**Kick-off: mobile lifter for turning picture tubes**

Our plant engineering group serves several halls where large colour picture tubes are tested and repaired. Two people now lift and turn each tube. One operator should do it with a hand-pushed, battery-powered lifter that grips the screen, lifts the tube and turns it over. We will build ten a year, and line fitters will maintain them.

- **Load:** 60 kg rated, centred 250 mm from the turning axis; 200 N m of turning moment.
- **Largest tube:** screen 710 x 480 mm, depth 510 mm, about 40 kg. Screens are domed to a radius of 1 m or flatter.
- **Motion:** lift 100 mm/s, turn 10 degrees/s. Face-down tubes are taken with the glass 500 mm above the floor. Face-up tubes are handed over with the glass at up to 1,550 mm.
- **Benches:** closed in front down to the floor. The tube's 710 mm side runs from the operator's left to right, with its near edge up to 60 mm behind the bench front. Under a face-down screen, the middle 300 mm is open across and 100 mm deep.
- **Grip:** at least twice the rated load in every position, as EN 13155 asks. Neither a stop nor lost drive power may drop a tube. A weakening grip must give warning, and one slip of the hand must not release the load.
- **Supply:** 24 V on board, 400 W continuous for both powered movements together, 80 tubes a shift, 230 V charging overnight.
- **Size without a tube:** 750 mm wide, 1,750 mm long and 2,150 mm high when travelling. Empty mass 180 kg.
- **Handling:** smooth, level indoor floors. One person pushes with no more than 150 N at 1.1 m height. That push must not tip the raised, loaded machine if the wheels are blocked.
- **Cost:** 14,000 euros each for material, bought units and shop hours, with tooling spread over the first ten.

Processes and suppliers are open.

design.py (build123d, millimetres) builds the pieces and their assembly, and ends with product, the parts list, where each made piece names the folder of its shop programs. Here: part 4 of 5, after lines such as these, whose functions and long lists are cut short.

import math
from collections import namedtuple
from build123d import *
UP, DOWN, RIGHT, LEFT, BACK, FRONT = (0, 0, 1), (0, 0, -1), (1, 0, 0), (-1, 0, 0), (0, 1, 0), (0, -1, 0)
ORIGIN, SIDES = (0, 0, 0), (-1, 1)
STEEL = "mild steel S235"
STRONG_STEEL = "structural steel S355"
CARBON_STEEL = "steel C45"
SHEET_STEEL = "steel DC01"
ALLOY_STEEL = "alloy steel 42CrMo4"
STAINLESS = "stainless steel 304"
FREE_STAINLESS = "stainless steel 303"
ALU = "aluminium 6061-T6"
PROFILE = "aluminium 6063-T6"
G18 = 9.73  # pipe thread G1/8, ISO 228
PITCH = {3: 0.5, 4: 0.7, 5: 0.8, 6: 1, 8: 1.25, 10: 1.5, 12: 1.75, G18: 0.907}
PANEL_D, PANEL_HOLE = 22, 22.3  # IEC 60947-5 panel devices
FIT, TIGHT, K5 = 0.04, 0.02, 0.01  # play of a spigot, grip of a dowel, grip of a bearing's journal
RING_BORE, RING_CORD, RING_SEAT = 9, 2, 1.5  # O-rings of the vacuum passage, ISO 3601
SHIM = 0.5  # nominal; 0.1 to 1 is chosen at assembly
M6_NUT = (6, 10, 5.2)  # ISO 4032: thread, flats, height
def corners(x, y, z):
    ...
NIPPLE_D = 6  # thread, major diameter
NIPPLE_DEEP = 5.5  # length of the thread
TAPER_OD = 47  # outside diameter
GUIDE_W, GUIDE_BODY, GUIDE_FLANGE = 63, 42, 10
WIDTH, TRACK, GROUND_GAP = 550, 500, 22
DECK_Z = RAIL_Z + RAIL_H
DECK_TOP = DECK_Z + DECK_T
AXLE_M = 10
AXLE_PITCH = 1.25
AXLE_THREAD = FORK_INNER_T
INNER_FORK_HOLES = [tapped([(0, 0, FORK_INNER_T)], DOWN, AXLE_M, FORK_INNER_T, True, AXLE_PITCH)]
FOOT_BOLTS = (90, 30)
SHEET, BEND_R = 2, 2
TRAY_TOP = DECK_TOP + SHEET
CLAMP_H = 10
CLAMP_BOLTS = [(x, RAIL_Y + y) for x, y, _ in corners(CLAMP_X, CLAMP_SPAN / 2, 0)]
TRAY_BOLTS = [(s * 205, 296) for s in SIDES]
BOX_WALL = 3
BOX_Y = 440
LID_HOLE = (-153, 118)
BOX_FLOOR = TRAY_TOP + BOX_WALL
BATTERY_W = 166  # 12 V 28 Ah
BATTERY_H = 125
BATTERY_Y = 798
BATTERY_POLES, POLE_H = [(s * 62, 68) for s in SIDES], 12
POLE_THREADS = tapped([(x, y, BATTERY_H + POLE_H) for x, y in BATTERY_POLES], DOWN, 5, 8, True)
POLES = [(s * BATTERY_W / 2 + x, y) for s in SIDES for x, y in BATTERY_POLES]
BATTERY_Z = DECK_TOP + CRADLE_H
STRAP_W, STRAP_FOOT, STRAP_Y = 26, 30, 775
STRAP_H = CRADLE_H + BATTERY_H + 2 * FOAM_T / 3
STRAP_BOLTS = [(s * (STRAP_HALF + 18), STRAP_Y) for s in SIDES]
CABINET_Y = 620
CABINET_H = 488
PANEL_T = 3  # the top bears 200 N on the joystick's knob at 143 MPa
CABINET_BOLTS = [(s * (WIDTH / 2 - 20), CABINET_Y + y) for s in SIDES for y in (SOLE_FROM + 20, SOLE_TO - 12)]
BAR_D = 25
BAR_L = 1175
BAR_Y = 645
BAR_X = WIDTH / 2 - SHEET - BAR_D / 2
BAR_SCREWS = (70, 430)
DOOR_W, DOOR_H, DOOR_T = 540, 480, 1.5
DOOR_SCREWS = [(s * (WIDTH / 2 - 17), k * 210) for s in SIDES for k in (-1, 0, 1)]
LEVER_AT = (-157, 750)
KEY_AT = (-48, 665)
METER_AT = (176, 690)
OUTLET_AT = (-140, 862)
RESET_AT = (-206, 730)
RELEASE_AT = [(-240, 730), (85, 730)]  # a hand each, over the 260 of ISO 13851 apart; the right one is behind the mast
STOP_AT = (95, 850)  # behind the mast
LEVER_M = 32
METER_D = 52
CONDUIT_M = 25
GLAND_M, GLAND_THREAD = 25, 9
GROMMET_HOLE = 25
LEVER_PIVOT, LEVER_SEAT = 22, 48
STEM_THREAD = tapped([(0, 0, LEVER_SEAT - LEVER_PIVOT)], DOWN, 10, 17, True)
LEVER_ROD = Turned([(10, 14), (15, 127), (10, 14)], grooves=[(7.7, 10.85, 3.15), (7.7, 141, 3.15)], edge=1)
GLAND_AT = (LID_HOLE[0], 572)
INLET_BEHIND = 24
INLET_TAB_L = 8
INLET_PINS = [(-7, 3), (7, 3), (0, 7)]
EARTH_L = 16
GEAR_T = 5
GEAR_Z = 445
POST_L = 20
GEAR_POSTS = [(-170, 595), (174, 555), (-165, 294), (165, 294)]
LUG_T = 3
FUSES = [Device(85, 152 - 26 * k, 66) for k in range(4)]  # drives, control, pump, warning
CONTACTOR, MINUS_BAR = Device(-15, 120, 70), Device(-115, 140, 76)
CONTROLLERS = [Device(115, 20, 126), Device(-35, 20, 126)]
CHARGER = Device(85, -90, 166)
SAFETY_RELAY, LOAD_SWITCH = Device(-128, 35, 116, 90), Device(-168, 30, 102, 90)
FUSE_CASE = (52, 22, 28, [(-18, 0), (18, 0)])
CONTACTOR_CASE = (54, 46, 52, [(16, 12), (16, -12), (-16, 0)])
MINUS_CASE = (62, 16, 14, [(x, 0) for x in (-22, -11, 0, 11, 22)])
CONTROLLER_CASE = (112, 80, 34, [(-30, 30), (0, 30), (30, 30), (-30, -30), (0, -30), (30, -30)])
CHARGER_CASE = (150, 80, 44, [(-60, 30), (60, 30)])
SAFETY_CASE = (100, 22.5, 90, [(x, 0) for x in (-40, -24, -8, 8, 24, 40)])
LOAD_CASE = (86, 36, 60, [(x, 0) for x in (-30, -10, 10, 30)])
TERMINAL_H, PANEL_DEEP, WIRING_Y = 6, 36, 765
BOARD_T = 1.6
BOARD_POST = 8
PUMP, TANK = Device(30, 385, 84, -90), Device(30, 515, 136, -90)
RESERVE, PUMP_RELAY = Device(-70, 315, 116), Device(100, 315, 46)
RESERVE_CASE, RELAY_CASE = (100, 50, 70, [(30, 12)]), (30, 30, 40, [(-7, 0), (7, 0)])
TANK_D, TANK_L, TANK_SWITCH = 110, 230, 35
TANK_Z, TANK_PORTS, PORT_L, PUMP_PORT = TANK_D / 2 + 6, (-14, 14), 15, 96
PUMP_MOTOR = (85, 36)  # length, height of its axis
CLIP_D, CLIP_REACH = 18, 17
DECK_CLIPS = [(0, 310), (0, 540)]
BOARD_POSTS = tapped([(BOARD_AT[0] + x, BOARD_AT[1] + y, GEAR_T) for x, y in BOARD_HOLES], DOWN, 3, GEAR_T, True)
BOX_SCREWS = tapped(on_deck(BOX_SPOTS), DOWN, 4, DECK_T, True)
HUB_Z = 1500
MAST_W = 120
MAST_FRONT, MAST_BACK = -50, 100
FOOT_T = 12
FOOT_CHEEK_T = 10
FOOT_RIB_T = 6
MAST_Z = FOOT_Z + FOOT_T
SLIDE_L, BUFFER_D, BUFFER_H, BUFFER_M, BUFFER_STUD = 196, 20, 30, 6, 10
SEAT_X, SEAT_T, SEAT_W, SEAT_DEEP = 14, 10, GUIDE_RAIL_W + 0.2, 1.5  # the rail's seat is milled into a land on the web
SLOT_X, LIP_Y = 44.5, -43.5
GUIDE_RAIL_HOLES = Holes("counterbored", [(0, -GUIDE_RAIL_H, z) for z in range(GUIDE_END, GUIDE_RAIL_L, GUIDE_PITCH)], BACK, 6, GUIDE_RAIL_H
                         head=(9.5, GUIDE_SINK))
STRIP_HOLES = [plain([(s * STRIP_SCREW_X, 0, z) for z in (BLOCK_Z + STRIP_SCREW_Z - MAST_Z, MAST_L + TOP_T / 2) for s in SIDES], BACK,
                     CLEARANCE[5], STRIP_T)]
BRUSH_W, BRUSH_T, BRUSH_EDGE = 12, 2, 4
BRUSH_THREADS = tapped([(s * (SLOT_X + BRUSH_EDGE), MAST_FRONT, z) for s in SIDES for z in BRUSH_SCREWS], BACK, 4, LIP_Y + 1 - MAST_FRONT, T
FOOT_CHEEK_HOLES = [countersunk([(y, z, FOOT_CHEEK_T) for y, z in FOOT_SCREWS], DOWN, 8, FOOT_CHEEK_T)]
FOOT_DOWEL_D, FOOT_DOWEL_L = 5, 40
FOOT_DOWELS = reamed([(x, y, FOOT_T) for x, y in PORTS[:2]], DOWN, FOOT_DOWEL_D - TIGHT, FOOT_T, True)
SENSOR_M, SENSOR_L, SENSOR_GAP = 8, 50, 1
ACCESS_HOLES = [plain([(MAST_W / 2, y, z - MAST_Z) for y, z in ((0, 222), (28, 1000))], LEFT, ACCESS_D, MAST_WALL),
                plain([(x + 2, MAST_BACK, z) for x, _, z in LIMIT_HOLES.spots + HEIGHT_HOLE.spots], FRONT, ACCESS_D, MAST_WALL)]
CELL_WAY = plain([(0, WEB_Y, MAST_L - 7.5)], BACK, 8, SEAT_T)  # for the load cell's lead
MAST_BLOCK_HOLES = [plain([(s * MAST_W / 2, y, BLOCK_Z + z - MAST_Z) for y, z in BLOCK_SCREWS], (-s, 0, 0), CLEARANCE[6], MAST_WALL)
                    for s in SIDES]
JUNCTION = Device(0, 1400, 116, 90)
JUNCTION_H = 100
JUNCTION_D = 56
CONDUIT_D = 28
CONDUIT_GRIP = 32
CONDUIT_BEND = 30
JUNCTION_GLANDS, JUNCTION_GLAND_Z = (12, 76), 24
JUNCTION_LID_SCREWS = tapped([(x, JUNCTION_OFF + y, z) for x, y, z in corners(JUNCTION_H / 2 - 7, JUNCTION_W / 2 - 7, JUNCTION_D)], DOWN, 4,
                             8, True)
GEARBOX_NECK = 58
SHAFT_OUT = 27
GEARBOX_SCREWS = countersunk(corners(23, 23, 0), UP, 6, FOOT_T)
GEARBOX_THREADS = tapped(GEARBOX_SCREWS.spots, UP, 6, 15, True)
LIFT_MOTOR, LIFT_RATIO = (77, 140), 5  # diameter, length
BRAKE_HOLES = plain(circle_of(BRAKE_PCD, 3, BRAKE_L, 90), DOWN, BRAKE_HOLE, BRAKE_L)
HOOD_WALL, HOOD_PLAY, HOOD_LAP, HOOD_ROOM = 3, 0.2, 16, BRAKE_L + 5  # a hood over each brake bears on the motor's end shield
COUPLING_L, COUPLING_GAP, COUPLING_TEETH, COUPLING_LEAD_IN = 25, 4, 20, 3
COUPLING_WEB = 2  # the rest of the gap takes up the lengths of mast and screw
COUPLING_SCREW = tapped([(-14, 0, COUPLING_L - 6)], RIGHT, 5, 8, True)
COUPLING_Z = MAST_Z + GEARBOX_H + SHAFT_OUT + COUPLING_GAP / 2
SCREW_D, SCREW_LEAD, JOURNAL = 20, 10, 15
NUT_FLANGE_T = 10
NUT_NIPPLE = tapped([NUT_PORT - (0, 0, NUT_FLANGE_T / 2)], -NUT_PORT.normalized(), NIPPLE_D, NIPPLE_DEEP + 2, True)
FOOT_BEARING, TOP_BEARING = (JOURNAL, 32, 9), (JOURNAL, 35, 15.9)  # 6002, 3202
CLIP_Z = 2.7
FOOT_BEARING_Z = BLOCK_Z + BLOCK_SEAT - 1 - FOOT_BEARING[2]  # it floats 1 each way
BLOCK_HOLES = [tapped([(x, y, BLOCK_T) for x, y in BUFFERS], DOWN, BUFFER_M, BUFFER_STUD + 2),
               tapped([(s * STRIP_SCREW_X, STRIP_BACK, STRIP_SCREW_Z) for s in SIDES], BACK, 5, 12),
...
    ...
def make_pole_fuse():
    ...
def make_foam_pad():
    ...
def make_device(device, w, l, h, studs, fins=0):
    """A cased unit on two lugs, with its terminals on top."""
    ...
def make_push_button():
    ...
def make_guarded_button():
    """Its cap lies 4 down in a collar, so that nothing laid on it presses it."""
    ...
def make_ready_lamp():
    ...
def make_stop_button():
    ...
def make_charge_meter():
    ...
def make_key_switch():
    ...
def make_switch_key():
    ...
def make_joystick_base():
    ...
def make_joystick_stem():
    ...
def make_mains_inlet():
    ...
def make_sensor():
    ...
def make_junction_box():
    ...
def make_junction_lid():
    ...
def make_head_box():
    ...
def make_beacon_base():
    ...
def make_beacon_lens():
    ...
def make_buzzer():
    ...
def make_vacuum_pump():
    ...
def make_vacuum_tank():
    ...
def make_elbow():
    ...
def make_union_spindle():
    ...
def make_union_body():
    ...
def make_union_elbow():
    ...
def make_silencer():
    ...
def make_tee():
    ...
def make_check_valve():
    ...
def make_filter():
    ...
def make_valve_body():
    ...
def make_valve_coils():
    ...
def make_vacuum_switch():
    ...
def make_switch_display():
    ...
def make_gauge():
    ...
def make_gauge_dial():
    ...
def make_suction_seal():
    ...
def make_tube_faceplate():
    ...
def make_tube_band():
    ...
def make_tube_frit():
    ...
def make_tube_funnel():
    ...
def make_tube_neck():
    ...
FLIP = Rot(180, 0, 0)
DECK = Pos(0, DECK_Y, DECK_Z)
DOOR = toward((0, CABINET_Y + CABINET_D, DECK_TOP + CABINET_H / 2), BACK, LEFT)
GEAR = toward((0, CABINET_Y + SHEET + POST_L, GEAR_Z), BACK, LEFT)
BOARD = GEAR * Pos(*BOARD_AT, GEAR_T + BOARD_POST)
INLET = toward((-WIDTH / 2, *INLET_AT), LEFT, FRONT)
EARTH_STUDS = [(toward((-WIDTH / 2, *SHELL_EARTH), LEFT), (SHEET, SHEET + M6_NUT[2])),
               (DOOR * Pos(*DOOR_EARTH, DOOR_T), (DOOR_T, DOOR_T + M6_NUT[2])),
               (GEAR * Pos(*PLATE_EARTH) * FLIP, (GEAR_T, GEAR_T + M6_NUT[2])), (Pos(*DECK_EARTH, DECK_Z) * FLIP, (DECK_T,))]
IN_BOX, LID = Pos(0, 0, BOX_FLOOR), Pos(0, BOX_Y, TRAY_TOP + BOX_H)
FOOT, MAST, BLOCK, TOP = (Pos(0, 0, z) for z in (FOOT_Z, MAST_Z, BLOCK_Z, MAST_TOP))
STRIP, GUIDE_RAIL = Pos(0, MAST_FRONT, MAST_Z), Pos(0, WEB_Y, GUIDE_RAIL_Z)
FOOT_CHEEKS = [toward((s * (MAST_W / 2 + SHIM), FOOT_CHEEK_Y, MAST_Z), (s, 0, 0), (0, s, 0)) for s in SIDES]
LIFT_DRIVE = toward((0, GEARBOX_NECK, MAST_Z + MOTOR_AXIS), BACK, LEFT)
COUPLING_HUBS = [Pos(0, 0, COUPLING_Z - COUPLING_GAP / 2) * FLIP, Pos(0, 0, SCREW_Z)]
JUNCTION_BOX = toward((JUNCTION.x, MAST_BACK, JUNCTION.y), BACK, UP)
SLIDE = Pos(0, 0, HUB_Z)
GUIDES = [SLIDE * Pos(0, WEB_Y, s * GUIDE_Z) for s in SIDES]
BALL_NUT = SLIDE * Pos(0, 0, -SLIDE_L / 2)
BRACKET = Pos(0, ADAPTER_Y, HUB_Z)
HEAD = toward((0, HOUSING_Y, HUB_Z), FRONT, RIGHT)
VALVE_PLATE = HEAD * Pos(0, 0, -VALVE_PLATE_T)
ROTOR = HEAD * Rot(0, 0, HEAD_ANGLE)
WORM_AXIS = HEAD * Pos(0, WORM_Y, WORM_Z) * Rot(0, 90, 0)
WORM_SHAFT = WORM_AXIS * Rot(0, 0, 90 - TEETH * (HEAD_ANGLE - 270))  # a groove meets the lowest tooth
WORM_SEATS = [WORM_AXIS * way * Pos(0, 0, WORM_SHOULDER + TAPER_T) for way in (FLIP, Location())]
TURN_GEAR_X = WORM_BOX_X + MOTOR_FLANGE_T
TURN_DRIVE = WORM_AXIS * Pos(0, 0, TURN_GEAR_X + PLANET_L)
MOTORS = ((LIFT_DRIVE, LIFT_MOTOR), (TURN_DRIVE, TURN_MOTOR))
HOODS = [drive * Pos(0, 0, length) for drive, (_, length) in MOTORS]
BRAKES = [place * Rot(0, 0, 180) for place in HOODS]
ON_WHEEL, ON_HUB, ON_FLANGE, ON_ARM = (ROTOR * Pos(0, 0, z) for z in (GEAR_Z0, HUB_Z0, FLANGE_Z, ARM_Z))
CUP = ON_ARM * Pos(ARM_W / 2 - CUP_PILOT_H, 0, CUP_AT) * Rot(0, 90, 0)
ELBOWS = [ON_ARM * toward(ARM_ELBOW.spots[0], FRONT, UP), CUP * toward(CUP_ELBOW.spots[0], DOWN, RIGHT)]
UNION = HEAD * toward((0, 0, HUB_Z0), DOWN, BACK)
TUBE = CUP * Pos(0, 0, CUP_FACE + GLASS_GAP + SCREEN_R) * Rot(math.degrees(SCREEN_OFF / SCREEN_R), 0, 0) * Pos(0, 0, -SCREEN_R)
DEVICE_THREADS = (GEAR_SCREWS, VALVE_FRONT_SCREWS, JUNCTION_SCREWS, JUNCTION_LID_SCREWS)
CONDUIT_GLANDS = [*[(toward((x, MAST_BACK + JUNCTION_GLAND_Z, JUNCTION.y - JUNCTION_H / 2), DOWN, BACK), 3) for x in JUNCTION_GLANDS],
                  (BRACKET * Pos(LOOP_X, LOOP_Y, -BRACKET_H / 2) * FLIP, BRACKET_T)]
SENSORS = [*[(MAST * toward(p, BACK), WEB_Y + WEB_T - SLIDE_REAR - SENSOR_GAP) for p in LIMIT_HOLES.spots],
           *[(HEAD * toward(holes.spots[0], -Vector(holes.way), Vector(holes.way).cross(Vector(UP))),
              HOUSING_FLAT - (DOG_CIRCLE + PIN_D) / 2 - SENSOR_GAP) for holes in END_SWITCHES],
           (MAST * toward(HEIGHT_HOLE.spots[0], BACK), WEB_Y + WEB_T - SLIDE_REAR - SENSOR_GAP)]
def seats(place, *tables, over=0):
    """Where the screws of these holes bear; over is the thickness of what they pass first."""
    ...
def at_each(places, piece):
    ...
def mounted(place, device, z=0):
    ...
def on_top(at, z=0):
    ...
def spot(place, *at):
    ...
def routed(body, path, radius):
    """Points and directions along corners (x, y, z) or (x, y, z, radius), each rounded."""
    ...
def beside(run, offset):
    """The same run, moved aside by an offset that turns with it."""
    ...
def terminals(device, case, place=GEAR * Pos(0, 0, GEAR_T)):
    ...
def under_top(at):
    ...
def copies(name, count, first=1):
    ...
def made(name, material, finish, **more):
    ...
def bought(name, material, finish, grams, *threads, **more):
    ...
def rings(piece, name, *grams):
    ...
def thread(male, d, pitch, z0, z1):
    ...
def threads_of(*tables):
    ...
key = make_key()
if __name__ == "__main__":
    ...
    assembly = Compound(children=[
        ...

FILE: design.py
        *at_each([Pos(*p, TRAY_TOP + CLAMP_H) for p in CLAMP_BOLTS], make_hex_bolt(8, 20)),  # Clamp bolt
        *at_each([Pos(*p, TRAY_TOP) for p in TRAY_BOLTS + CABINET_BOLTS], make_hex_bolt(8, 10)),  # Deck bolt
        Pos(0, BOX_Y, TRAY_TOP) * make_battery_box(),  # Battery box-1
        LID * make_battery_lid(),  # Battery lid-1
        *at_each([Pos(s * BATTERY_W / 2, BATTERY_Y, BATTERY_Z) for s in SIDES], make_battery()),  # Battery
        Pos(0, STRAP_Y, DECK_TOP) * make_battery_strap(),  # Battery strap-1
        Pos(0, STRAP_Y, DECK_TOP + STRAP_H) * make_foam_pad(),  # Foam pad-1
        Pos(0, BATTERY_Y, BATTERY_Z) * Pos(*POLES[0], BATTERY_H + POLE_H) * make_pole_fuse(),  # Pole fuse-1
        LID * Pos(*LID_HOLE, BOX_WALL) * FLIP * make_grommet(GROMMET_HOLE, BOX_WALL),  # Lid grommet-1
        *at_each([Pos(*p, DECK_TOP + SHEET) for p in STRAP_BOLTS], make_cap_screw(8, 12)),  # Strap screw
        mounted(IN_BOX, PUMP) * make_vacuum_pump(),  # Vacuum pump-1
        mounted(IN_BOX, TANK) * make_vacuum_tank(),  # Vacuum tank-1
        mounted(IN_BOX, RESERVE) * make_device(RESERVE, *RESERVE_CASE),  # Reserve battery-1
        mounted(IN_BOX, PUMP_RELAY) * make_device(PUMP_RELAY, *RELAY_CASE),  # Pump relay-1
        *at_each(seats(DECK, BOX_SCREWS, over=SHEET + BOX_WALL + LUG_T), make_button_screw(4, 16)),  # Box screw

        Pos(0, CABINET_Y, DECK_TOP) * make_cabinet_shell(),  # Cabinet shell-1
        Pos(0, CABINET_Y, DECK_TOP + CABINET_H) * make_cabinet_top(),  # Cabinet top-1
        DOOR * make_cabinet_door(),  # Cabinet door-1
        *at_each([DOOR * Pos(*p, -SHEET) * FLIP for p in DOOR_SCREWS], make_clinch_nut()),  # Clinch nut
        *at_each([DOOR * Pos(*p, DOOR_T) for p in DOOR_SCREWS], make_button_screw(5, 8)),  # Door screw
        *at_each([Pos(s * BAR_X, BAR_Y, DECK_TOP) for s in SIDES], make_push_bar()),  # Push bar
        *at_each([Pos(s * BAR_X, BAR_Y, DECK_TOP + BAR_L) for s in SIDES], make_tube_plug()),  # Bar plug
        *at_each([toward((s * WIDTH / 2, BAR_Y, DECK_TOP + z), (s, 0, 0)) for s in SIDES for z in BAR_SCREWS], make_button_screw(6, 35)),  # Bar screw
        *at_each([toward((s * (BAR_X - BAR_D / 2), BAR_Y, DECK_TOP + z), (-s, 0, 0)) for s in SIDES for z in BAR_SCREWS],
                 make_lock_nut(*M6_NUT)),  # Bar nut
        on_top(LEVER_AT) * make_joystick_base(),  # Joystick base-1
        on_top(LEVER_AT, LEVER_PIVOT) * make_joystick_stem(),  # Joystick stem-1
        on_top(LEVER_AT, -PANEL_T) * FLIP * make_nut(LEVER_M, 41, 7),  # Joystick nut-1
        on_top(LEVER_AT, LEVER_SEAT - LEVER_ROD.outside[0][1]) * make_lever_rod(),  # Lever rod-1
        on_top(LEVER_AT, LEVER_SEAT + LEVER_ROD.outside[1][1]) * make_ball_knob(),  # Ball knob-1
        *at_each([on_top(p) for p in RELEASE_AT], make_guarded_button()),  # Release button
        on_top(RESET_AT) * make_push_button(),  # Reset button-1
        on_top(KEY_AT) * make_key_switch(),  # Key switch-1
        on_top(KEY_AT) * make_switch_key(),  # Switch key-1
        on_top(STOP_AT) * make_stop_button(),  # Stop button-1
        *at_each([*[on_top(p, -PANEL_T) * FLIP for p in (*RELEASE_AT, RESET_AT, KEY_AT, STOP_AT)],
                  *[VALVE_PLATE * Pos(*p) * FLIP for p in (GRIP_AT, READY_AT)]], make_ring(PANEL_D, 28, 5)),  # Panel ring
        on_top(METER_AT) * make_charge_meter(),  # Charge meter-1
        on_top(METER_AT, -PANEL_T) * FLIP * make_ring(METER_D, 60, 8),  # Meter ring-1
        on_top(OUTLET_AT) * make_conduit_elbow(),  # Conduit elbow-1
        toward((GLAND_AT[0], CABINET_Y, GLAND_AT[1]), FRONT) * make_cable_gland(),  # Battery gland-1
        toward((GLAND_AT[0], CABINET_Y + SHEET, GLAND_AT[1]), BACK) * make_nut(GLAND_M, 32, 6),  # Gland nut-1
        INLET * make_mains_inlet(),  # Charging inlet-1
        *at_each([place for place, _ in EARTH_STUDS], make_button_screw(6, EARTH_L)),  # Earth stud
        *at_each([place * Pos(0, 0, -z) * FLIP for place, nuts in EARTH_STUDS for z in nuts], make_nut(*M6_NUT)),  # Earth nut
        *at_each([toward((x, CABINET_Y + SHEET, z), BACK) for x, z in GEAR_POSTS], make_nut(6, 10, POST_L)),  # Plate post
        *at_each([toward((x, y, z), way) for y, way in ((CABINET_Y, FRONT), (CABINET_Y + SHEET + POST_L + GEAR_T, BACK))
                  for x, z in GEAR_POSTS], make_button_screw(6, 12)),  # Post screw
        GEAR * make_gear_plate(),  # Gear plate-1
        GEAR * Pos(-GLAND_AT[0], GLAND_AT[1] - GEAR_Z, GEAR_T) * FLIP * make_grommet(GROMMET_HOLE, GEAR_T),  # Plate grommet-1
        *at_each([mounted(GEAR, device, GEAR_T) for device in FUSES], make_device(FUSES[0], *FUSE_CASE)),  # Fuse holder
        mounted(GEAR, CONTACTOR, GEAR_T) * make_device(CONTACTOR, *CONTACTOR_CASE),  # Contactor-1
        mounted(GEAR, MINUS_BAR, GEAR_T) * make_device(MINUS_BAR, *MINUS_CASE),  # Minus terminal block-1
        *at_each([mounted(GEAR, device, GEAR_T) for device in CONTROLLERS], make_device(CONTROLLERS[0], *CONTROLLER_CASE, fins=11)),  # Motor controller
        mounted(GEAR, CHARGER, GEAR_T) * make_device(CHARGER, *CHARGER_CASE, fins=13),  # Charger-1
        mounted(GEAR, SAFETY_RELAY, GEAR_T) * make_device(SAFETY_RELAY, *SAFETY_CASE),  # Safety relay-1
        mounted(GEAR, LOAD_SWITCH, GEAR_T) * make_device(LOAD_SWITCH, *LOAD_CASE),  # Load switch-1
        *at_each([seat for place, holes in zip((GEAR, VALVE_PLATE, MAST, JUNCTION_BOX), DEVICE_THREADS) for seat in seats(place, holes, over=LUG_T)],
                 make_button_screw(4, 8)),  # Device screw
        *at_each([*[Pos(x + CLIP_REACH, y, DECK_Z - LUG_T) * FLIP for x, y in DECK_CLIPS],
                  *seats(TOP, *TOP_EDGE_HOLES[1:], over=CAP_PLAY + CAP_WALL)], make_button_screw(4, 10)),  # Lug screw
        *at_each(seats(GEAR, BOARD_POSTS), make_board_post()),  # Board post
        BOARD * make_interface_board(),  # Interface board-1
        *at_each(seats(GEAR, BOARD_POSTS, over=BOARD_POST + BOARD_T), make_cap_screw(3, 6)),  # Board screw

        FOOT * make_foot_plate(),  # Foot plate-1
        *at_each(seats(FOOT, FOOT_DOWELS, over=-FOOT_T), make_dowel(FOOT_DOWEL_D, FOOT_DOWEL_L)),  # Foot dowel
        *at_each(FOOT_CHEEKS, make_foot_cheek()),  # Foot cheek
        *at_each([place * Pos(0, 0, -SHIM) for place in FOOT_CHEEKS], make_foot_shim()),  # Foot shim
        *at_each([toward((s * (MAST_W / 2 + SHIM + FOOT_CHEEK_T), s * FOOT_RIB_T / 2, MAST_Z), (0, -s, 0), (s, 0, 0)) for s in SIDES],
                 make_foot_rib()),  # Foot rib
        *at_each([Pos(*p) for p in corners(*FOOT_BOLTS, MAST_Z)], make_ring(13, 24, 2.5)),  # Foot washer
        *at_each([Pos(*p) for p in corners(*FOOT_BOLTS, MAST_Z + 2.5)], make_hex_bolt(12, 35)),  # Foot bolt
        *at_each([seat for place in FOOT_CHEEKS for seat in seats(place, *FOOT_CHEEK_HOLES)], make_sunk_screw(8, 20)),  # Mast screw
        MAST * make_lift_gearbox(),  # Lift gearbox-1
        MAST * make_lift_gear_output(),  # Lift gear output-1
        LIFT_DRIVE * make_motor(*LIFT_MOTOR),  # Lift motor-1
        LIFT_DRIVE * make_rotor(*LIFT_MOTOR, GEARBOX_NECK - 14),  # Lift rotor-1
        *at_each(seats(FOOT, GEARBOX_SCREWS), make_sunk_screw(6, 25)),  # Gearbox screw
        *at_each(BRAKES, make_brake_body()),  # Brake body
        *at_each(BRAKES, make_brake_plate()),  # Brake plate
        *at_each(BRAKES, make_brake_leads()),  # Brake leads
        *at_each(BRAKES, make_brake_rotor()),  # Brake disc
        *at_each([seat for place in BRAKES for seat in seats(place, BRAKE_HOLES)], make_cap_screw(3, 35)),  # Brake screw
        HOODS[0] * make_lift_brake_hood(),  # Lift brake hood-1
        HOODS[1] * make_turn_brake_hood(),  # Turn brake hood-1
        *at_each([seat for place, motor in MOTORS for seat in seats(place, *hood_threads(*motor), over=HOOD_WALL + 1)],
                 make_button_screw(4, 10)),  # Hood screw
        *at_each(COUPLING_HUBS, make_coupling_hub()),  # Coupling hub
        Pos(0, 0, COUPLING_Z - (COUPLING_GAP - COUPLING_WEB) / 2) * make_coupling_sleeve(),  # Coupling sleeve-1
        *[place * Pos(0, 0, COUPLING_L / 2) * key for place in COUPLING_HUBS],  # Drive key
        *[WORM_SHAFT * Pos(0, 0, z) * key for z in (WORM_KEY_Z - WORM_MIDDLE, TURN_GEAR_X - SHAFT_OUT + WORM_END / 2)],  # Drive key
        *at_each([*[seat for place in COUPLING_HUBS for seat in seats(place, COUPLING_SCREW, over=1)],
                  *seats(WORM_SHAFT * Pos(0, 0, WORM_MIDDLE), SLEEVE_SCREW)], make_set_screw(5, 8)),  # Hub set screw
        Pos(0, 0, SCREW_Z) * make_ball_screw(),  # Ball screw-1
        MAST * make_mast(),  # Mast-1
        STRIP * make_cover_strip(),  # Cover strip-1
        STRIP * Pos(-SLOT_X, -BRUSH_T / 2) * make_brush_strip(1),  # Left brush strip-1
        STRIP * Pos(SLOT_X, -BRUSH_T / 2) * Rot(0, 0, 180) * make_brush_strip(-1),  # Right brush strip-1
        *at_each(seats(MAST, BRUSH_THREADS, over=BRUSH_T), make_button_screw(4, 8)),  # Brush screw
        *at_each(seats(STRIP, *STRIP_HOLES), make_button_screw(5, 12)),  # Strip screw
        GUIDE_RAIL * make_guide_rail(),  # Guide rail-1
        *at_each(seats(GUIDE_RAIL, GUIDE_RAIL_HOLES), make_cap_screw(5, 20)),  # Rail screw
        *at_each(seats(MAST, *ACCESS_HOLES), make_hole_plug()),  # Hole plug
        MAST * toward(CELL_WAY.spots[0], BACK) * make_grommet(CELL_WAY.d, SEAT_T),  # Mast grommet-1
        BLOCK * make_lower_block(),  # Lower block-1
        *at_each(seats(MAST, *MAST_BLOCK_HOLES), make_button_screw(6, 16)),  # Block screw
        BLOCK * Pos(0, 0, CLIP_Z) * make_circlip_ring(),  # Circlip-1
        Pos(0, 0, FOOT_BEARING_Z) * make_outer_ring(*FOOT_BEARING),  # Lower bearing outer ring-1
        Pos(0, 0, FOOT_BEARING_Z) * make_inner_ring(*FOOT_BEARING),  # Lower bearing inner ring-1
        TOP * make_top_plate(),  # Top plate-1
        *at_each(seats(TOP, TOP_CORNER_HOLES), make_cap_screw(5, 25)),  # Top screw
        TOP * Pos(0, 0, -HOLDER_H - CELL_H) * make_bearing_holder(),  # Bearing holder-1
        Pos(0, 0, TOP_BEARING_Z - CELL_H) * make_ring(CELL_BORE, TOP_BEARING[1] - FIT, CELL_H),  # Load cell-1
        *at_each(seats(TOP, TOP_CENTRE_HOLES), make_cap_screw(5, 25)),  # Holder screw
        Pos(0, 0, TOP_BEARING_Z) * make_outer_ring(*TOP_BEARING),  # Top bearing outer ring-1
        Pos(0, 0, TOP_BEARING_Z) * make_inner_ring(*TOP_BEARING),  # Top bearing inner ring-1
        TOP * Pos(0, 0, HOLDER_PILOT) * make_screw_spacer(),  # Screw spacer-1
        Pos(0, 0, LOCK_NUT_Z) * make_nut(JOURNAL, 22, LOCK_NUT_H),  # Screw lock nut-1
        *at_each([*seats(BLOCK, BLOCK_HOLES[0]), *seats(TOP, TOP_BUFFER_HOLES)],
                 make_buffer(BUFFER_D, BUFFER_H, BUFFER_M, BUFFER_STUD)),  # Buffer
        Pos(0, 0, CAP_TOP - CAP_H) * make_mast_cap(),  # Mast cap-1
        *at_each([place * Pos(0, 0, -deep) for place, deep in SENSORS[:-1]], make_sensor()),  # Limit switch
        SENSORS[-1][0] * Pos(0, 0, -SENSORS[-1][1]) * make_sensor(),  # Height switch-1
        *at_each([place for place, _ in SENSORS], make_nut(SENSOR_M, 13, 4)),  # Switch nut
        JUNCTION_BOX * make_junction_box(),  # Junction box-1
        JUNCTION_BOX * Pos(0, 0, JUNCTION_D) * make_junction_lid(),  # Junction lid-1
        *at_each([place for place, _ in CONDUIT_GLANDS], make_conduit_gland()),  # Conduit gland
        *at_each([*[place * Pos(0, 0, -wall) * FLIP for place, wall in CONDUIT_GLANDS], on_top(OUTLET_AT, -PANEL_T) * FLIP],
                 make_nut(CONDUIT_M, 32, 6)),  # Conduit nut

        SLIDE * make_slide(),  # Slide-1
        BALL_NUT * make_ball_nut(),  # Ball nut-1
        *at_each(seats(SLIDE, NUT_THREADS, over=NUT_FLANGE_T), make_cap_screw(6, 20)),  # Ball nut screw
        *at_each(GUIDES, make_guide_carriage()),  # Guide carriage
        *at_each(seats(SLIDE, GUIDE_THREADS, over=GUIDE_FLANGE), make_cap_screw(5, 20)),  # Guide screw
        *at_each([*[seat for place in GUIDES for seat in seats(place, GUIDE_NIPPLE)], *seats(BALL_NUT, NUT_NIPPLE), *seats(HEAD, WORM_NIPPLE)],
                 make_grease_nipple()),  # Grease nipple
        *at_each([toward((s * (CHEEK_X + CHEEK_T / 2) + CHEEK_T / 2, ADAPTER_Y, HUB_Z), LEFT, UP) for s in SIDES], make_carriage_cheek()),  # Carriage cheek
        *at_each([toward((s * (CHEEK_X - SHIM / 2) + SHIM / 2, ADAPTER_Y, HUB_Z), LEFT, UP) for s in SIDES], make_cheek_shim()),  # Cheek shim
        *at_each(seats(SLIDE, *CHEEK_THREADS, over=SHIM + CHEEK_T), make_button_screw(8, 20)),  # Cheek screw
        HEAD * Pos(0, 0, -ADAPTER_T) * make_adapter_plate(),  # Adapter plate-1
        BRACKET * make_conduit_bracket(),  # Conduit bracket-1
        *at_each([BRACKET * toward((x, BRACKET_T, z), BACK) for x, z in BRACKET_SCREWS], make_cap_screw(6, 12)),  # Bracket screw

        HEAD * make_gear_housing(),  # Gear housing-1
        *at_each(seats(HEAD, HOUSING_BACK_HOLES[0], over=ADAPTER_T), make_cap_screw(10, 25)),  # Adapter screw
        WORM_SHAFT * Pos(0, 0, -WORM_MIDDLE) * make_worm(),  # Worm-1
        *at_each([place * FLIP for place in WORM_SEATS], make_taper_inner_ring()),  # Worm bearing inner ring
        *at_each([place * FLIP for place in WORM_SEATS], make_taper_outer_ring()),  # Worm bearing outer ring
        WORM_SHAFT * Pos(0, 0, WORM_MIDDLE) * make_worm_sleeve(),  # Worm sleeve-1
        WORM_SEATS[0] * make_ring(37, TAPER_OD - 0.2, SHIM),  # Worm shim-1
        WORM_SEATS[0] * Pos(0, 0, SHIM) * make_worm_cap(),  # Worm cap-1
        *at_each(seats(HEAD, HOUSING_END_HOLES[0], over=END_T), make_cap_screw(5, 20)),  # Worm cap screw
        WORM_SEATS[1] * make_motor_flange(),  # Motor flange-1
        WORM_AXIS * Pos(0, 0, TURN_GEAR_X) * make_turn_gearbox(),  # Turn gearbox-1
        WORM_SHAFT * Pos(0, 0, TURN_GEAR_X) * make_turn_gear_output(),  # Turn gear output-1
        TURN_DRIVE * make_motor(*TURN_MOTOR),  # Turn motor-1
        TURN_DRIVE * make_rotor(*TURN_MOTOR, 22),  # Turn rotor-1
        *at_each(seats(HEAD, HOUSING_END_HOLES[1], over=MOTOR_FLANGE_T + GEAR_FLANGE_T), make_cap_screw(5, 50)),  # Motor screw
        HEAD * Pos(0, 0, SLEW_Z) * make_slewing_outer_ring(),  # Slewing bearing outer ring-1
        ROTOR * Pos(0, 0, SLEW_Z) * make_slewing_inner_ring(),  # Slewing bearing inner ring-1
        *at_each(seats(HEAD * Pos(0, 0, SLEW_Z), SLEW_OUTER_HOLES), make_cap_screw(5, 25)),  # Bearing screw
        ON_WHEEL * make_worm_wheel(),  # Worm wheel-1
        ON_HUB * make_hub(),  # Hub-1
        *at_each(seats(ON_HUB, HUB_SCREWS), make_cap_screw(5, 50)),  # Hub screw
        *at_each([*seats(ON_WHEEL, WORM_WHEEL_HOLES[1], over=-DOWEL_L / 2), *seats(ON_ARM, ARM_HOLES[1], ARM_CLOCK, over=-DOWEL_L / 2),
                  *seats(ON_HUB, HUB_CLOCK, over=-DOWEL_L / 2)], make_dowel(DOWEL_D, DOWEL_L)),  # Dowel
        *at_each([*seats(ON_WHEEL, WORM_WHEEL_HOLES[2], over=-PIN_DEEP), *seats(ON_HUB, HUB_BACK_HOLES[1], over=-PIN_DEEP)],
                 make_dowel(PIN_D, PIN_L)),  # Switch dog
        *at_each(seats(HEAD, HOUSING_FRONT_HOLES[1], over=PIN_DEEP - PIN_L), make_dowel(PIN_D, PIN_L)),  # Plate pin
        ROTOR * Pos(0, 0, SEAL_Z) * make_o_ring(185, SEAL_CORD),  # Hub seal-1
        HEAD * Pos(0, 0, HOUSING_H) * make_head_plate(),  # Head plate-1
        *at_each(seats(HEAD, PLATE_SCREWS), make_cap_screw(5, 30)),  # Head plate screw
        UNION * make_union_spindle(),  # Union spindle-1
        UNION * make_union_body(),  # Union body-1
        UNION * make_union_elbow(),  # Union elbow-1
        ON_FLANGE * make_hub_flange(),  # Hub flange-1
        *at_each([ON_FLANGE * Pos(0, 0, z - RING_SEAT / 2) for z in (HUB_PILOT_H, FLANGE_T)], make_o_ring(RING_BORE, RING_CORD)),  # Passage seal
        *at_each(seats(ON_FLANGE, FLANGE_SCREWS, FLANGE_ARM_SCREWS), make_sunk_screw(8, 30)),  # Flange screw
        ON_ARM * make_arm(),  # Arm-1
        CUP * make_suction_plate(),  # Suction plate-1
        *at_each(seats(ON_ARM, ARM_CUP_SCREWS), make_cap_screw(8, 40)),  # Suction plate screw
        *at_each(ELBOWS, make_elbow()),  # Hose elbow
        CUP * Pos(0, 0, CUP_FACE) * make_suction_seal(),  # Suction seal-1

        *at_each(seats(CUP, PAD_HOLES), make_buffer(PAD_D, GLASS_GAP + 2, 6, PAD_STUD)),  # Face pad

        VALVE_PLATE * make_valve_plate(),  # Valve plate-1
        *at_each(seats(VALVE_PLATE, VALVE_BACK_SCREWS), make_button_screw(4, 10)),  # Back screw
        *at_each(seats(HEAD, HOUSING_BACK_HOLES[1], over=VALVE_PLATE_T), make_button_screw(6, 16)),  # Valve plate screw
        mounted(HEAD, HEAD_BOX) * make_head_box(),  # Terminal box-1
        HEAD * Pos(*BEACON_AT) * make_beacon_base(),  # Beacon base-1
        HEAD * Pos(*BEACON_AT) * toward((0, 18, BEACON_Z), BACK) * make_beacon_lens(),  # Beacon lens-1
        HEAD * Pos(*BEACON_AT) * toward((0, -19, BEACON_Z), FRONT) * make_buzzer(),  # Buzzer-1
        HEAD * Pos(*GRIP_AT) * make_push_button(),  # Grip button-1
        HEAD * Pos(*READY_AT) * make_ready_lamp(),  # Ready lamp-1
        mounted(HEAD, SWITCH) * make_vacuum_switch(),  # Vacuum switch-1
        mounted(HEAD, SWITCH) * make_switch_display(),  # Switch display-1
        mounted(HEAD, GAUGE) * make_gauge(),  # Gauge-1
        mounted(HEAD, GAUGE) * make_gauge_dial(),  # Gauge dial-1
        *at_each([HEAD * Pos(*p) for p in TEES], make_tee()),  # Hose tee
        mounted(HEAD, VALVE) * make_valve_body(),  # Vacuum valve-1
        mounted(HEAD, VALVE) * make_valve_coils(),  # Valve coils-1
        mounted(HEAD, VALVE) * toward(*VALVE_PORTS["vent"]) * Pos(0, 0, -STEM_IN) * make_silencer(),  # Silencer-1
        mounted(HEAD, FILTER) * make_filter(),  # Filter-1
        HEAD * toward((CHECK_AT[0], CHECK_AT[1] - CHECK_L / 2, HOSE_Z), BACK) * make_check_valve(),  # Check valve-1

        TUBE * make_tube_faceplate(),  # Tube faceplate-1
        TUBE * make_tube_band(),  # Tube band-1
        TUBE * make_tube_frit(),  # Tube frit-1
        TUBE * make_tube_funnel(),  # Tube funnel-1
        TUBE * make_tube_neck(),  # Tube neck-1
    ])

    ORANGE = "#e2620a paint"
    GREY = "#aeb4b4 paint"
    ANODISED = "aluminium"
    ZINC = "zinc steel"
    BLACK = "black plastic"
    CHROME = "chrome"
    RED_WIRE = "red plastic"
    BLACK_WIRE = "black rubber"
    GREY_WIRE = "grey plastic"
    EARTH_WIRE = "green plastic"
    HOSE = "#3c3f45 plastic"
    WHEEL_UNIT = "polyurethane wheel 125 x 40, bore 15, ball-bearing, cast iron, 400 kg"
    CASTOR_UNIT = "central-locking swivel castor 125, stem 32, with detents for brake, free swivel and directional lock, 150 kg"
    LIFT_UNIT = "DC gear motor 24 V 200 W 3000 rpm with right-angle gearbox 5:1, 3 N m, rear shaft"
    TURN_UNIT = "DC gear motor 24 V 120 W 3000 rpm with planetary gearbox 30:1, 9 N m, rear shaft"
    CONTROLLER_UNIT = ("four-quadrant DC motor controller 24 V 30 A, with a current limit for each way, low-voltage cut-out, "
                       "enable and limit switch inputs and brake output")
    BRAKE_UNIT = "spring-applied brake 1 N m, 24 V, bore 8, 56 x 29"
    SCREW_UNIT = "ball screw and nut 20 x 10, rolled, ends machined to order, 11 kN"
    COUPLING_UNIT = "curved-tooth coupling, two steel hubs bored 14 and a nylon sleeve, 10 N m"
    SLEW_UNIT = "bolted crossed roller bearing 80 x 165 x 22, static 50.9 kN"
    JOYSTICK_UNIT = "two-axis joystick 24 V, spring centred, 20 degrees each way, M32 barrel"
    KEY_UNIT = "compact key switch 22 mm, off / on / charge, two poles, 24 V 10 A"
    UNION_UNIT = "straight rotary push-in fitting G1/8, 8 mm tube, on ball bearings, for vacuum"
    BEACON_UNIT = "yellow LED beacon with buzzer, 24 V 3 W"
    VALVE_UNIT = "3/2 vacuum solenoid valve, bistable, two coils 24 V 3 W, 8 mm tube"
    SWITCH_UNIT = "digital vacuum switch 24 V, two outputs, 8 mm tube"
    GAUGE_UNIT = "vacuum gauge 40, -1 to 0 bar, 8 mm tube"
    TUBE_UNIT = "colour picture tube, 34 inch"
    BRAKE_PARTS = ("body", "plate", "leads", "disc")
    TUBE_PARTS = [f"Tube {part}-1" for part in ("faceplate", "band", "frit", "funnel", "neck")]
    # The device screws of gear plate, valve plate, junction box and its lid
    device_screws = iter(copies("Device screw", sum(len(holes.spots) for holes in DEVICE_THREADS)))
    gear_screws, valve_screws, junction_screws, lid_screws = ([next(device_screws) for _ in holes.spots] for holes in DEVICE_THREADS)
    HANDS = list(enumerate(zip(("left", "right"), SIDES), 1))

    # The two conduits, and the trunk that the head's cable and hose take through them
    junction_y, junction_z = MAST_BACK + JUNCTION_GLAND_Z, JUNCTION.y - JUNCTION_H / 2
    loop_end = spot(CONDUIT_GLANDS[2][0], 0, 0, CONDUIT_GRIP - 15)
    span = routed("frame",
                  [spot(on_top(OUTLET_AT), CONDUIT_BEND + 5, 0, CONDUIT_BEND + 5), spot(on_top(OUTLET_AT), 180, 0, CONDUIT_BEND + 5),
                            (JUNCTION_GLANDS[0], junction_y, 860), spot(CONDUIT_GLANDS[0][0], 0, 0, CONDUIT_GRIP - 15)], 4 * CONDUIT_D)
    loop = [["frame", spot(CONDUIT_GLANDS[1][0], 0, 0, CONDUIT_GRIP - 15), DOWN],
            ["carriage", (JUNCTION_GLANDS[1], junction_y, LOOP_LOW + LOOP_R), DOWN],
            ["carriage", (JUNCTION_GLANDS[1] + LOOP_R, junction_y - 12, LOOP_LOW), (1, -0.15, 0)],
            ["carriage", (JUNCTION_GLANDS[1] + 2 * LOOP_R, junction_y - 30, LOOP_LOW + LOOP_R), (-0.02, -0.1, 1)],
            ["carriage", loop_end, UP]]
    trunk = [*routed("frame", [under_top(OUTLET_AT), spot(on_top(OUTLET_AT), 0, 0, CONDUIT_BEND + 5), span[0][1]], CONDUIT_BEND)[:-1],
             *span,
             ["frame", (JUNCTION_GLANDS[0], junction_y, junction_z + 20), UP],
             ["frame", (sum(JUNCTION_GLANDS) / 2, junction_y, junction_z + 52), RIGHT],
             ["frame", (JUNCTION_GLANDS[1], junction_y, junction_z + 20), DOWN], *loop, ["carriage", loop_end + (0, 0, 40), UP]]
    power_trunk, hose_trunk = beside(trunk, (-4, 0, 0)), beside(trunk, (5, 0, 0))
    power_out, hose_out = power_trunk[-1][1], hose_trunk[-1][1]
    lift_control, turn_control = (terminals(device, CONTROLLER_CASE) for device in CONTROLLERS)
    main_fuse, control_fuse, pump_fuse, warning_fuse = fuses = [terminals(device, FUSE_CASE) for device in FUSES]
    contactor, minus = terminals(CONTACTOR, CONTACTOR_CASE), terminals(MINUS_BAR, MINUS_CASE)
    charger_out, charger_in = terminals(CHARGER, CHARGER_CASE)
    safe_drives, safe_coil, safe_minus, safe_plus, safe_reset, safe_stop = terminals(SAFETY_RELAY, SAFETY_CASE)
    load_cell, load_contacts, load_minus, load_plus = terminals(LOAD_SWITCH, LOAD_CASE)
    (reserve,), (relay_in, relay_out) = terminals(RESERVE, RESERVE_CASE, IN_BOX), terminals(PUMP_RELAY, RELAY_CASE, IN_BOX)
    poles = [Vector(x, BATTERY_Y + y, BATTERY_Z + BATTERY_H + POLE_H + 2) for x, y in POLES]
    shell_earth, door_earth, plate_earth, deck_earth = (spot(place, 0, 0, -EARTH_L) for place, _ in EARTH_STUDS)
    mains_tabs, earth_tab = (spot(INLET, 0, y, -INLET_BEHIND - INLET_TAB_L) for _, y in INLET_PINS[1:])
    # Lead and hose rise from the box one behind the other, and pass the gland one over the other
    box_lead, box_hose = ([(GLAND_AT[0], BOX_Y + LID_HOLE[1] + k, BOX_FLOOR + 120 - k), (GLAND_AT[0], BOX_Y + LID_HOLE[1] + k, GLAND_AT[1] - k),
                           (GLAND_AT[0], CABINET_Y + 100, GLAND_AT[1] - k)] for k in (-HOSE_D / 2, HOSE_D / 2))
    tank_ports = [spot(mounted(IN_BOX, TANK), x, 8 - TANK_L / 2 - PORT_L, TANK_Z) for x in TANK_PORTS]
    tank_switch = spot(mounted(IN_BOX, TANK), 14, 0, TANK_Z + TANK_D / 2 + TANK_SWITCH / 2)
    pump_port, pump_motor = spot(mounted(IN_BOX, PUMP), 0, -38, PUMP_PORT), spot(mounted(IN_BOX, PUMP), 0, *PUMP_MOTOR)
    lift_plug, turn_plug = (spot(place, 0, d / 2 + 17, length - 12) for place, (d, length) in MOTORS)
    cell_way = spot(MAST, *CELL_WAY.spots[0])
    tails = [spot(place, 0, 0, SENSOR_L - deep) for place, deep in SENSORS]
    valve_ports = {name: spot(mounted(Location(), VALVE), *at) for name, (at, _) in VALVE_PORTS.items()}
    filter_y, panel_back = FILTER.y + FILTER_RISE, -PANEL_DEEP - 16

    product = {
        "name": "Mobile column lifter with a turning vacuum head for picture tubes",
        "yearly": 10,
        "pieces": {
            **made("Leg", STEEL, ORANGE), **made("Side rail", STEEL, ORANGE), **made("Rail cap", STEEL, ORANGE),
            **made("Leg cap", STEEL, ORANGE), **made("Cross member", STEEL, ORANGE),
            **made("Outer fork cheek", STEEL, ORANGE), **made("Fork packer", STEEL, ORANGE),
            **made("Inner fork cheek", STEEL, ORANGE, threads=threads_of(*INNER_FORK_HOLES)), **made("Foot bush", STEEL, ORANGE),
            **made("Deck", STEEL, ORANGE),
            **made("Castor socket", STEEL, ORANGE), **made("Battery cradle", STEEL, ORANGE),
            **made("Wheel axle", CARBON_STEEL, ZINC, threads=[thread(True, AXLE_M, AXLE_PITCH, 0, AXLE_THREAD - 2)]),
            **made("Brake rod", ALLOY_STEEL, "blackened steel"),
            **made("Pedal hub", STEEL, "#b8400c paint"), **made("Pedal plate", STEEL, "#b8400c paint"),
            **made("Battery tray", SHEET_STEEL, ORANGE), **made("Tray clamp", STEEL, "blackened steel"),
            **made("Battery strap", SHEET_STEEL, ZINC),
            **made("Cabinet shell", SHEET_STEEL, ORANGE), **made("Cabinet top", STRONG_STEEL, ORANGE),
            **made("Cabinet door", SHEET_STEEL, ORANGE),
            **made("Gear plate", ALU, "aluminium"), **made("Push bar", STRONG_STEEL, ZINC),
            **made("Lever rod", FREE_STAINLESS, "stainless steel"),
            **made("Interface board", "FR4", "green"),
            **made("Foot plate", STEEL, GREY), **made("Foot cheek", STEEL, GREY), **made("Foot rib", STEEL, GREY),
            **made("Foot shim", STAINLESS, "stainless steel"), **made("Cheek shim", STAINLESS, "stainless steel"),
            **made("Mast", PROFILE, ANODISED), **made("Cover strip", PROFILE, ANODISED), **made("Lower block", ALU, ANODISED),
            **made("Top plate", ALU, ANODISED),
            **made("Bearing holder", ALU, ANODISED), **made("Screw spacer", CARBON_STEEL, "blackened steel"),
            **made("Mast cap", "PA12", "white plastic"),
            **made("Lift brake hood", "PA12", BLACK), **made("Turn brake hood", "PA12", BLACK),
            **made("Slide", ALU, ANODISED),
            **made("Carriage cheek", STRONG_STEEL, ZINC), **made("Adapter plate", STRONG_STEEL, ZINC),
            **made("Conduit bracket", STEEL, ZINC),
            **made("Gear housing", ALU, ANODISED),
            **made("Worm sleeve", CARBON_STEEL, "blackened steel"), **made("Worm cap", ALU, ANODISED),
            **made("Motor flange", ALU, ANODISED),
            **made("Head plate", ALU, "#8f8e96 anodised aluminium"), **made("Hub", ALU, ANODISED), **made("Hub flange", ALU, ANODISED),
            **made("Arm", ALU, ANODISED),
            **made("Suction plate", ALU, ANODISED), **made("Valve plate", ALU, "#dfe2e4 paint"),

            "Front wheel": bought(WHEEL_UNIT, "cast iron", "grey paint", 1077),
            "Front tyre": bought(WHEEL_UNIT, "polyurethane", "#5c5048 rubber", 173),
            "Wheel bearings": bought(WHEEL_UNIT, "bearing steel", "steel", 118),
            "Castor stem": bought(CASTOR_UNIT, "steel", ZINC, 300),
            "Castor cam": bought(CASTOR_UNIT, "steel", "steel", 25),
            "Castor fork": bought(CASTOR_UNIT, "steel", ZINC, 550),
            "Castor wheel": bought(CASTOR_UNIT, "PA6", "#5c5048 rubber", 380),
            "Battery box": bought("battery box 346 x 316 x 162", "PP", "#a3a8b8 plastic", 950),
            "Battery lid": bought("vented lid for the battery box", "PP", "#d2d3d0 plastic", 380),
            "Battery": bought("sealed lead gel battery 12 V 28 Ah, 166 x 175 x 125", "ABS", "dark grey plastic", 9500,
                              *threads_of(POLE_THREADS)),
            "Pole fuse": bought("battery terminal fuse 58 V 40 A, M5", "PA6", "red plastic", 12,
                                thread(True, POLE_THREADS.d, POLE_THREADS.pitch, 0, -6)),
            "Foam pad": bought("self-adhesive EPDM foam strip 25 x 9", "foam", "black rubber", 3),
            "Lid grommet": bought("rubber grommet for a 25 hole in a 3 wall", "rubber", "black rubber", 2),
            "Joystick base": bought(JOYSTICK_UNIT, "PA6", BLACK, 150, thread(True, LEVER_M, 1.5, 0, -20)),
            "Joystick stem": bought(JOYSTICK_UNIT, "steel", "blackened steel", 90, *threads_of(STEM_THREAD)),
            "Joystick nut": bought("lock nut M32 x 1.5", "PA6", BLACK, 7, thread(False, LEVER_M, 1.5, 0, 7)),
            "Ball knob": bought("ball knob with brass insert DIN 319 E40, M10, black", "phenolic plastic", "polished black plastic", 53,
                                thread(False, 10, 1.5, 0, 15)),
            "Release button": bought("compact push button 22 mm with guard collar, white, 1 NO, 24 V 3 A", "PA6", "white plastic", 27,
                                     thread(True, PANEL_D, 1.5, 0, -15)),
            "Reset button": bought("compact push button 22 mm, white, 1 NO, 24 V 3 A", "PA6", "white plastic", 25,
                                   thread(True, PANEL_D, 1.5, 0, -15)),
            "Grip button": bought("compact push button 22 mm, black, 1 NO, 24 V 3 A", "PA6", BLACK, 25, thread(True, PANEL_D, 1.5, 0, -15)),
            "Ready lamp": bought("compact signal lamp 22 mm, green LED, 24 V 0.5 W", "PC", "#a9bfae plastic", 19,
                                 thread(True, PANEL_D, 1.5, 0, -15)),
            "Key switch": bought(KEY_UNIT, "PA6", BLACK, 40, thread(True, PANEL_D, 1.5, 0, -15)),
            "Switch key": bought(KEY_UNIT, "brass", CHROME, 12),
            "Stop button": bought("compact emergency stop button 22 mm, 40 mm head, 2 NC, 24 V 3 A", "PA6", "red plastic", 45,
                                  thread(True, PANEL_D, 1.5, 0, -15)),
            "Panel ring": bought("knurled fixing ring M22 x 1.5", "PA6", BLACK, 2, thread(False, PANEL_D, 1.5, 0, 5)),
            "Charge meter": bought("battery charge indicator 52 mm, 24 V", "ABS", "#d8d8d8 plastic", 70,
                                   thread(True, METER_D, 1.5, 0, -20)),
            "Meter ring": bought("knurled fixing ring M52 x 1.5", "PA6", BLACK, 7, thread(False, METER_D, 1.5, 0, 8)),
            "Charging inlet": bought("IEC appliance inlet C14, 10 A, with fuse, snap-in, 2 mm panel", "PA6", BLACK, 17),
            "Earth stud": {"bought": "ISO7380 M6x16", "finish": ZINC}, "Earth nut": {"bought": "ISO4032 M6"},
            "Fuse holder": bought("bolt-down fuse holder 32 V with fuse (30 A drives, 10 A control, 7.5 A slow pump, 3 A warning)", "PA6", BLACK, 45),
            "Contactor": bought("DC contactor 24 V 80 A with mirror contact, coil 24 V 7 W with suppressor", "PA6", BLACK, 350),
            "Safety relay": bought("two-channel emergency stop relay 24 V 2 W, monitored reset, four force-guided contacts 6 A", "PA6",
                                   "yellow plastic", 210),
            "Load switch": bought("strain gauge limit switch 24 V 2 W, three set points with relay contacts 2 A", "PA6", "grey plastic", 150),
            "Load cell": bought("ring load cell 2 kN, overload 6 kN, 24 x 35 x 10, with lead", "stainless steel", "stainless steel", 40),
            "Pump relay": bought("power relay 24 V 30 A, coil 1.5 W with diode, on a socket with lugs", "PA6", BLACK, 50),
            "Reserve battery": bought("DC back-up unit 24 V 2 A with NiMH battery 0.8 Ah, its charger and fuse", "ABS", "dark grey plastic", 450),
            "Minus terminal block": bought("busbar terminal block, five studs, 100 A", "PA6", "blue plastic", 60),
            "Motor controller": bought(CONTROLLER_UNIT, "aluminium", "black paint", 420),
            "Charger": bought("sealed class II battery charger 230 V to 24 V 4 A, fused", "PC", "dark grey plastic", 700),
            "Vacuum pump": bought("diaphragm vacuum pump 24 V 48 W, 28 l/min, to 90 kPa, with non-return valve", "aluminium", "grey paint",
                                  1400),
            "Vacuum tank": bought("vacuum reservoir 2 l with pump switch 24 V, two 8 mm ports", "steel", "blue paint", 1500),
            "Lift gearbox": bought(LIFT_UNIT, "aluminium", "grey paint", 750, *threads_of(GEARBOX_THREADS)),
            "Lift gear output": bought(LIFT_UNIT, "steel", "steel", 330),
            "Lift motor": bought(LIFT_UNIT, "steel", "black paint", 1900, *threads_of(brake_threads(LIFT_MOTOR[1]), *hood_threads(*LIFT_MOTOR))),
            "Lift rotor": bought(LIFT_UNIT, "steel", "copper", 1100),
            "Turn gearbox": bought(TURN_UNIT, "steel", "steel", 900),
            "Turn gear output": bought(TURN_UNIT, "steel", "steel", 450),
            "Turn motor": bought(TURN_UNIT, "steel", "black paint", 1000, *threads_of(brake_threads(TURN_MOTOR[1]), *hood_threads(*TURN_MOTOR))),
            "Turn rotor": bought(TURN_UNIT, "steel", "copper", 550),
            "Brake body": bought(BRAKE_UNIT, STEEL, ZINC, 254), "Brake plate": bought(BRAKE_UNIT, STEEL, "grey steel", 51),
            "Brake disc": bought(BRAKE_UNIT, "steel", "black paint", 25),
            "Brake leads": bought(BRAKE_UNIT, "copper wire in silicone", "red silicone", 0.2),
            "Coupling hub": bought(COUPLING_UNIT, "steel", "steel", 100, *threads_of(COUPLING_SCREW)),
            "Coupling sleeve": bought(COUPLING_UNIT, "PA6", "#e8e4c0 plastic", 22),
            "Ball screw": bought(SCREW_UNIT, "bearing steel", "bright steel", 3800,
                                 thread(True, JOURNAL, 1, LOCK_NUT_Z + LOCK_NUT_H + 2 - SCREW_Z, LOCK_NUT_Z - 3 - SCREW_Z)),
            "Ball nut": bought(SCREW_UNIT, "bearing steel", "grey steel", 340, *threads_of(NUT_NIPPLE)),
            "Guide rail": bought("profile rail 20, cut to 1600", "bearing steel", "ground steel", 3540),
            "Guide carriage": bought("flanged ball carriage for profile rail 20, interchangeable, 17.8 kN", "bearing steel", "ground steel", 400,
                                     *threads_of(GUIDE_NIPPLE)),
            "Worm": bought("worm shaft, module 3, one start, case-hardened and ground, ends machined to order", "case-hardening steel 16MnCr5",
                           "ground steel", 740),
            "Worm wheel": bought("throated worm wheel, module 3, 60 teeth, CuSn12, bored and drilled to order", "phosphor bronze", "bronze", 3750),
            "Grease nipple": bought("grease nipple M6, DIN 71412 A, straight", "steel", ZINC, 3.1,
                                    thread(True, NIPPLE_D, PITCH[NIPPLE_D], 0, -NIPPLE_DEEP)),
            "Hole plug": bought("low hole plug 25 mm, flat head 30, panel 3", "PA6", "light grey plastic", 1.8),
            "Circlip": bought("bore circlip DIN 472 32 x 1.2, groove 33.7 x 1.3", "spring steel", "blackened steel", 2.3),
            "Screw lock nut": bought("self-locking bearing nut M15 x 1", "steel", "blackened steel", 12,
                                     thread(False, JOURNAL, 1, 0, LOCK_NUT_H)),
            **rings("Lower bearing", "sealed deep-groove ball bearing 15 x 32 x 9", 20, 10),
            **rings("Top bearing", "double-row angular contact ball bearing 3202, 15 x 35 x 15.9", 46, 20),
            **rings("Worm bearing", "taper roller bearing 30204, 20 x 47 x 15.25", 40, 80),
            "Slewing bearing outer ring": bought(SLEW_UNIT, "bearing steel", "ground steel", 1479),
            "Slewing bearing inner ring": bought(SLEW_UNIT, "bearing steel", "ground steel", 1121, *threads_of(SLEW_INNER_HOLES)),
            **{f"{hand} brush strip": bought("brush strip, punched 12 x 2 back, 10 mm nylon bristles", "PA6", "#aab0b0 plastic", 60,
                                             flexible=True) for hand in ("Left", "Right")},
            "Buffer": bought("rubber stop buffer 20 x 30, 75 Shore A, with M6 stud", "rubber", "black rubber", 17,
                             thread(True, BUFFER_M, PITCH[BUFFER_M], 0, -BUFFER_STUD)),
            "Limit switch": bought("inductive proximity switch M8 x 1, 24 V, NC, all metals 3 mm", "brass", "nickel", 18,
                                   thread(True, SENSOR_M, 1, 0, SENSOR_L - 8)),
            "Height switch": bought("inductive proximity switch M8 x 1, 24 V, NO, all metals 3 mm", "brass", "nickel", 18,
                                    thread(True, SENSOR_M, 1, 0, SENSOR_L - 8)),
            "Switch nut": {"bought": "ISO4035 M8x1"},
            "Junction box": bought("junction box 130 x 100 x 56 with wall lugs and brass inserts", "PC", "light grey plastic", 160,
                                   *threads_of(JUNCTION_LID_SCREWS)),
            "Junction lid": bought("lid 130 x 100 for the junction box", "PC", "light grey plastic", 45),
            "Conduit gland": bought("straight conduit gland M25 x 1.5 for 28 mm conduit", "PA6", BLACK, 20, thread(True, CONDUIT_M, 1.5, 0, -11)),
            "Conduit elbow": bought("90 degree conduit gland M25 x 1.5 for 28 mm conduit", "PA6", BLACK, 32, thread(True, CONDUIT_M, 1.5, 0, -11)),
            "Conduit nut": bought("lock nut M25 x 1.5", "PA6", BLACK, 4, thread(False, CONDUIT_M, 1.5, 0, 6)),
            "Battery gland": bought("cable gland M25 x 1.5 with an insert for two 8 mm leads", "PA6", BLACK, 19,
                                    thread(True, GLAND_M, 1.5, 0, -GLAND_THREAD)),
            "Gland nut": bought("lock nut M25 x 1.5", "PA6", BLACK, 4, thread(False, GLAND_M, 1.5, 0, 6)),
            "Deck grommet": bought("rubber grommet for a 25 hole in 8 plate", "rubber", "black rubber", 4),
            "Plate grommet": bought("rubber grommet for a 25 hole in 5 plate", "rubber", "black rubber", 2),
            "Mast grommet": bought("rubber sleeve grommet for an 8 hole in a 10 wall", "rubber", "black rubber", 0.8),
            "P clip": bought("P-clip 18 x 12", "PA6", "#8a8a80 plastic", 3),
            "Bar plug": bought("ribbed plug for 25 round tube", "LDPE", "grey plastic", 4),
            "Plate post": bought("hexagon standoff M6 x 20, female", "steel", ZINC, 9, thread(False, 6, 1, 0, POST_L)),
            "Board post": bought("hexagon standoff M3 x 8, male and female", "brass", "brass", 2, thread(True, 3, 0.5, 0, -5),
                                 thread(False, 3, 0.5, BOARD_POST, 2)),
            "Union spindle": bought(UNION_UNIT, "brass", "nickel", 18, thread(True, G18, PITCH[G18], 0, -6)),
            "Union body": bought(UNION_UNIT, "PBT", BLACK, 12),
            "Union elbow": bought("plug-in elbow, 8 mm stem and 8 mm tube", "PBT", BLACK, 7),
            "Silencer": bought("plug-in silencer of porous plastic, 8 mm stem", "HDPE", "light grey plastic", 3),
            "Hose elbow": bought("push-in elbow G1/8, 8 mm tube, swivelling", "PBT", BLACK, 14, thread(True, G18, PITCH[G18], 0, -6)),
            "Hose tee": bought("push-in tee, 8 mm tube, with fixing eye", "PBT", BLACK, 12),
            "Check valve": bought("in-line vacuum check valve, 8 mm tube", "brass", "brass", 70),
            "Filter": bought("in-line vacuum filter with clear bowl and bracket, 8 mm tube", "PC", "#c4c9cc plastic", 45),
            "Vacuum valve": bought(VALVE_UNIT, "aluminium", "#b9c6dc paint", 80), "Valve coils": bought(VALVE_UNIT, "PA6", BLACK, 90),
            "Vacuum switch": bought(SWITCH_UNIT, "ABS", "#33403c plastic", 40, *threads_of(inserts(SWITCH))),
            "Switch display": bought(SWITCH_UNIT, "PC", "#d5dcdc plastic", 1),
            "Gauge": bought(GAUGE_UNIT, "steel", "black paint", 70, *threads_of(inserts(GAUGE))),
            "Gauge dial": bought(GAUGE_UNIT, "aluminium", "white paint", 2),
            "Terminal box": bought("plug-in terminal box 160 x 70 x 55, eight sockets, 24 V 16 A", "ABS", "#a9a7a2 plastic", 320,
                                   *threads_of(inserts(HEAD_BOX))),
            "Beacon base": bought(BEACON_UNIT, "PC", "#8f8f8a plastic", 60, *threads_of(BEACON_THREADS)),
            "Beacon lens": bought(BEACON_UNIT, "PC", "#e0a60e plastic", 50), "Buzzer": bought(BEACON_UNIT, "PC", BLACK, 80),
            "Suction seal": bought(f"soft lip seal ring {CUP_D} for a suction plate, lip {LIP_FREE} high", "rubber NBR", "black rubber", 125),
            "Face pad": bought("polyurethane pad 20 x 10 with M6 stud", "TPU", "#b08a3c rubber", 7, thread(True, 6, 1, 0, -PAD_STUD)),
            "Hub seal": {"bought": "ORING 185x3", "material": "rubber NBR"},
            "Passage seal": {"bought": "ORING 9x2", "material": "rubber NBR"},
            "Worm shim": bought("shim ring 37 x 47 x 0.5, steel, DIN 988", "steel", "steel", 2.5),
            "Drive key": bought("parallel key DIN 6885 A 5 x 5 x 16", CARBON_STEEL, "steel", 3),
            "Rod pin": {"bought": "ISO2338 4x24"}, "Dowel": {"bought": "ISO2338 6x20"}, "Switch dog": {"bought": "ISO2338 4x16"},
            "Plate pin": {"bought": "ISO2338 4x16"}, "Foot dowel": {"bought": "ISO2338 5x40"},
            "Castor set screw": {"bought": "ISO4026 M8x10"}, "Pedal set screw": {"bought": "ISO4026 M6x8"},
            "Hub set screw": {"bought": "ISO4026 M5x8"},
            "Clamp bolt": {"bought": "ISO4017 M8x20", "finish": "blackened steel"},
            "Deck bolt": {"bought": "ISO4017 M8x10", "finish": "blackened steel"},
            "Foot bolt": {"bought": "ISO4017 M12x35"}, "Foot washer": {"bought": "ISO7089 M12"}, "Bar nut": {"bought": "ISO7040 M6"},
            "Clinch nut": {"bought": "CLINCH M5"},
            "Strap screw": {"bought": "ISO4762 M8x12"}, "Board screw": {"bought": "ISO4762 M3x6"},
            "Brake screw": {"bought": "ISO4762 M3x35"}, "Top screw": {"bought": "ISO4762 M5x25"},
            "Holder screw": {"bought": "ISO4762 M5x25"}, "Ball nut screw": {"bought": "ISO4762 M6x20"},
            "Guide screw": {"bought": "ISO4762 M5x20"}, "Rail screw": {"bought": "ISO4762 M5x20"},
            "Bracket screw": {"bought": "ISO4762 M6x12"},
            "Adapter screw": {"bought": "ISO4762 M10x25"}, "Worm cap screw": {"bought": "ISO4762 M5x20"},
            "Motor screw": {"bought": "ISO4762 M5x50"}, "Bearing screw": {"bought": "ISO4762 M5x25"},
            "Hub screw": {"bought": "ISO4762 M5x50"}, "Head plate screw": {"bought": "ISO4762 M5x30"},
            "Suction plate screw": {"bought": "ISO4762 M8x40", "finish": ZINC},
            "Door screw": {"bought": "ISO7380 M5x8"}, "Bar screw": {"bought": "ISO7380 M6x35"},
            "Post screw": {"bought": "ISO7380 M6x12", "finish": "blackened steel"},
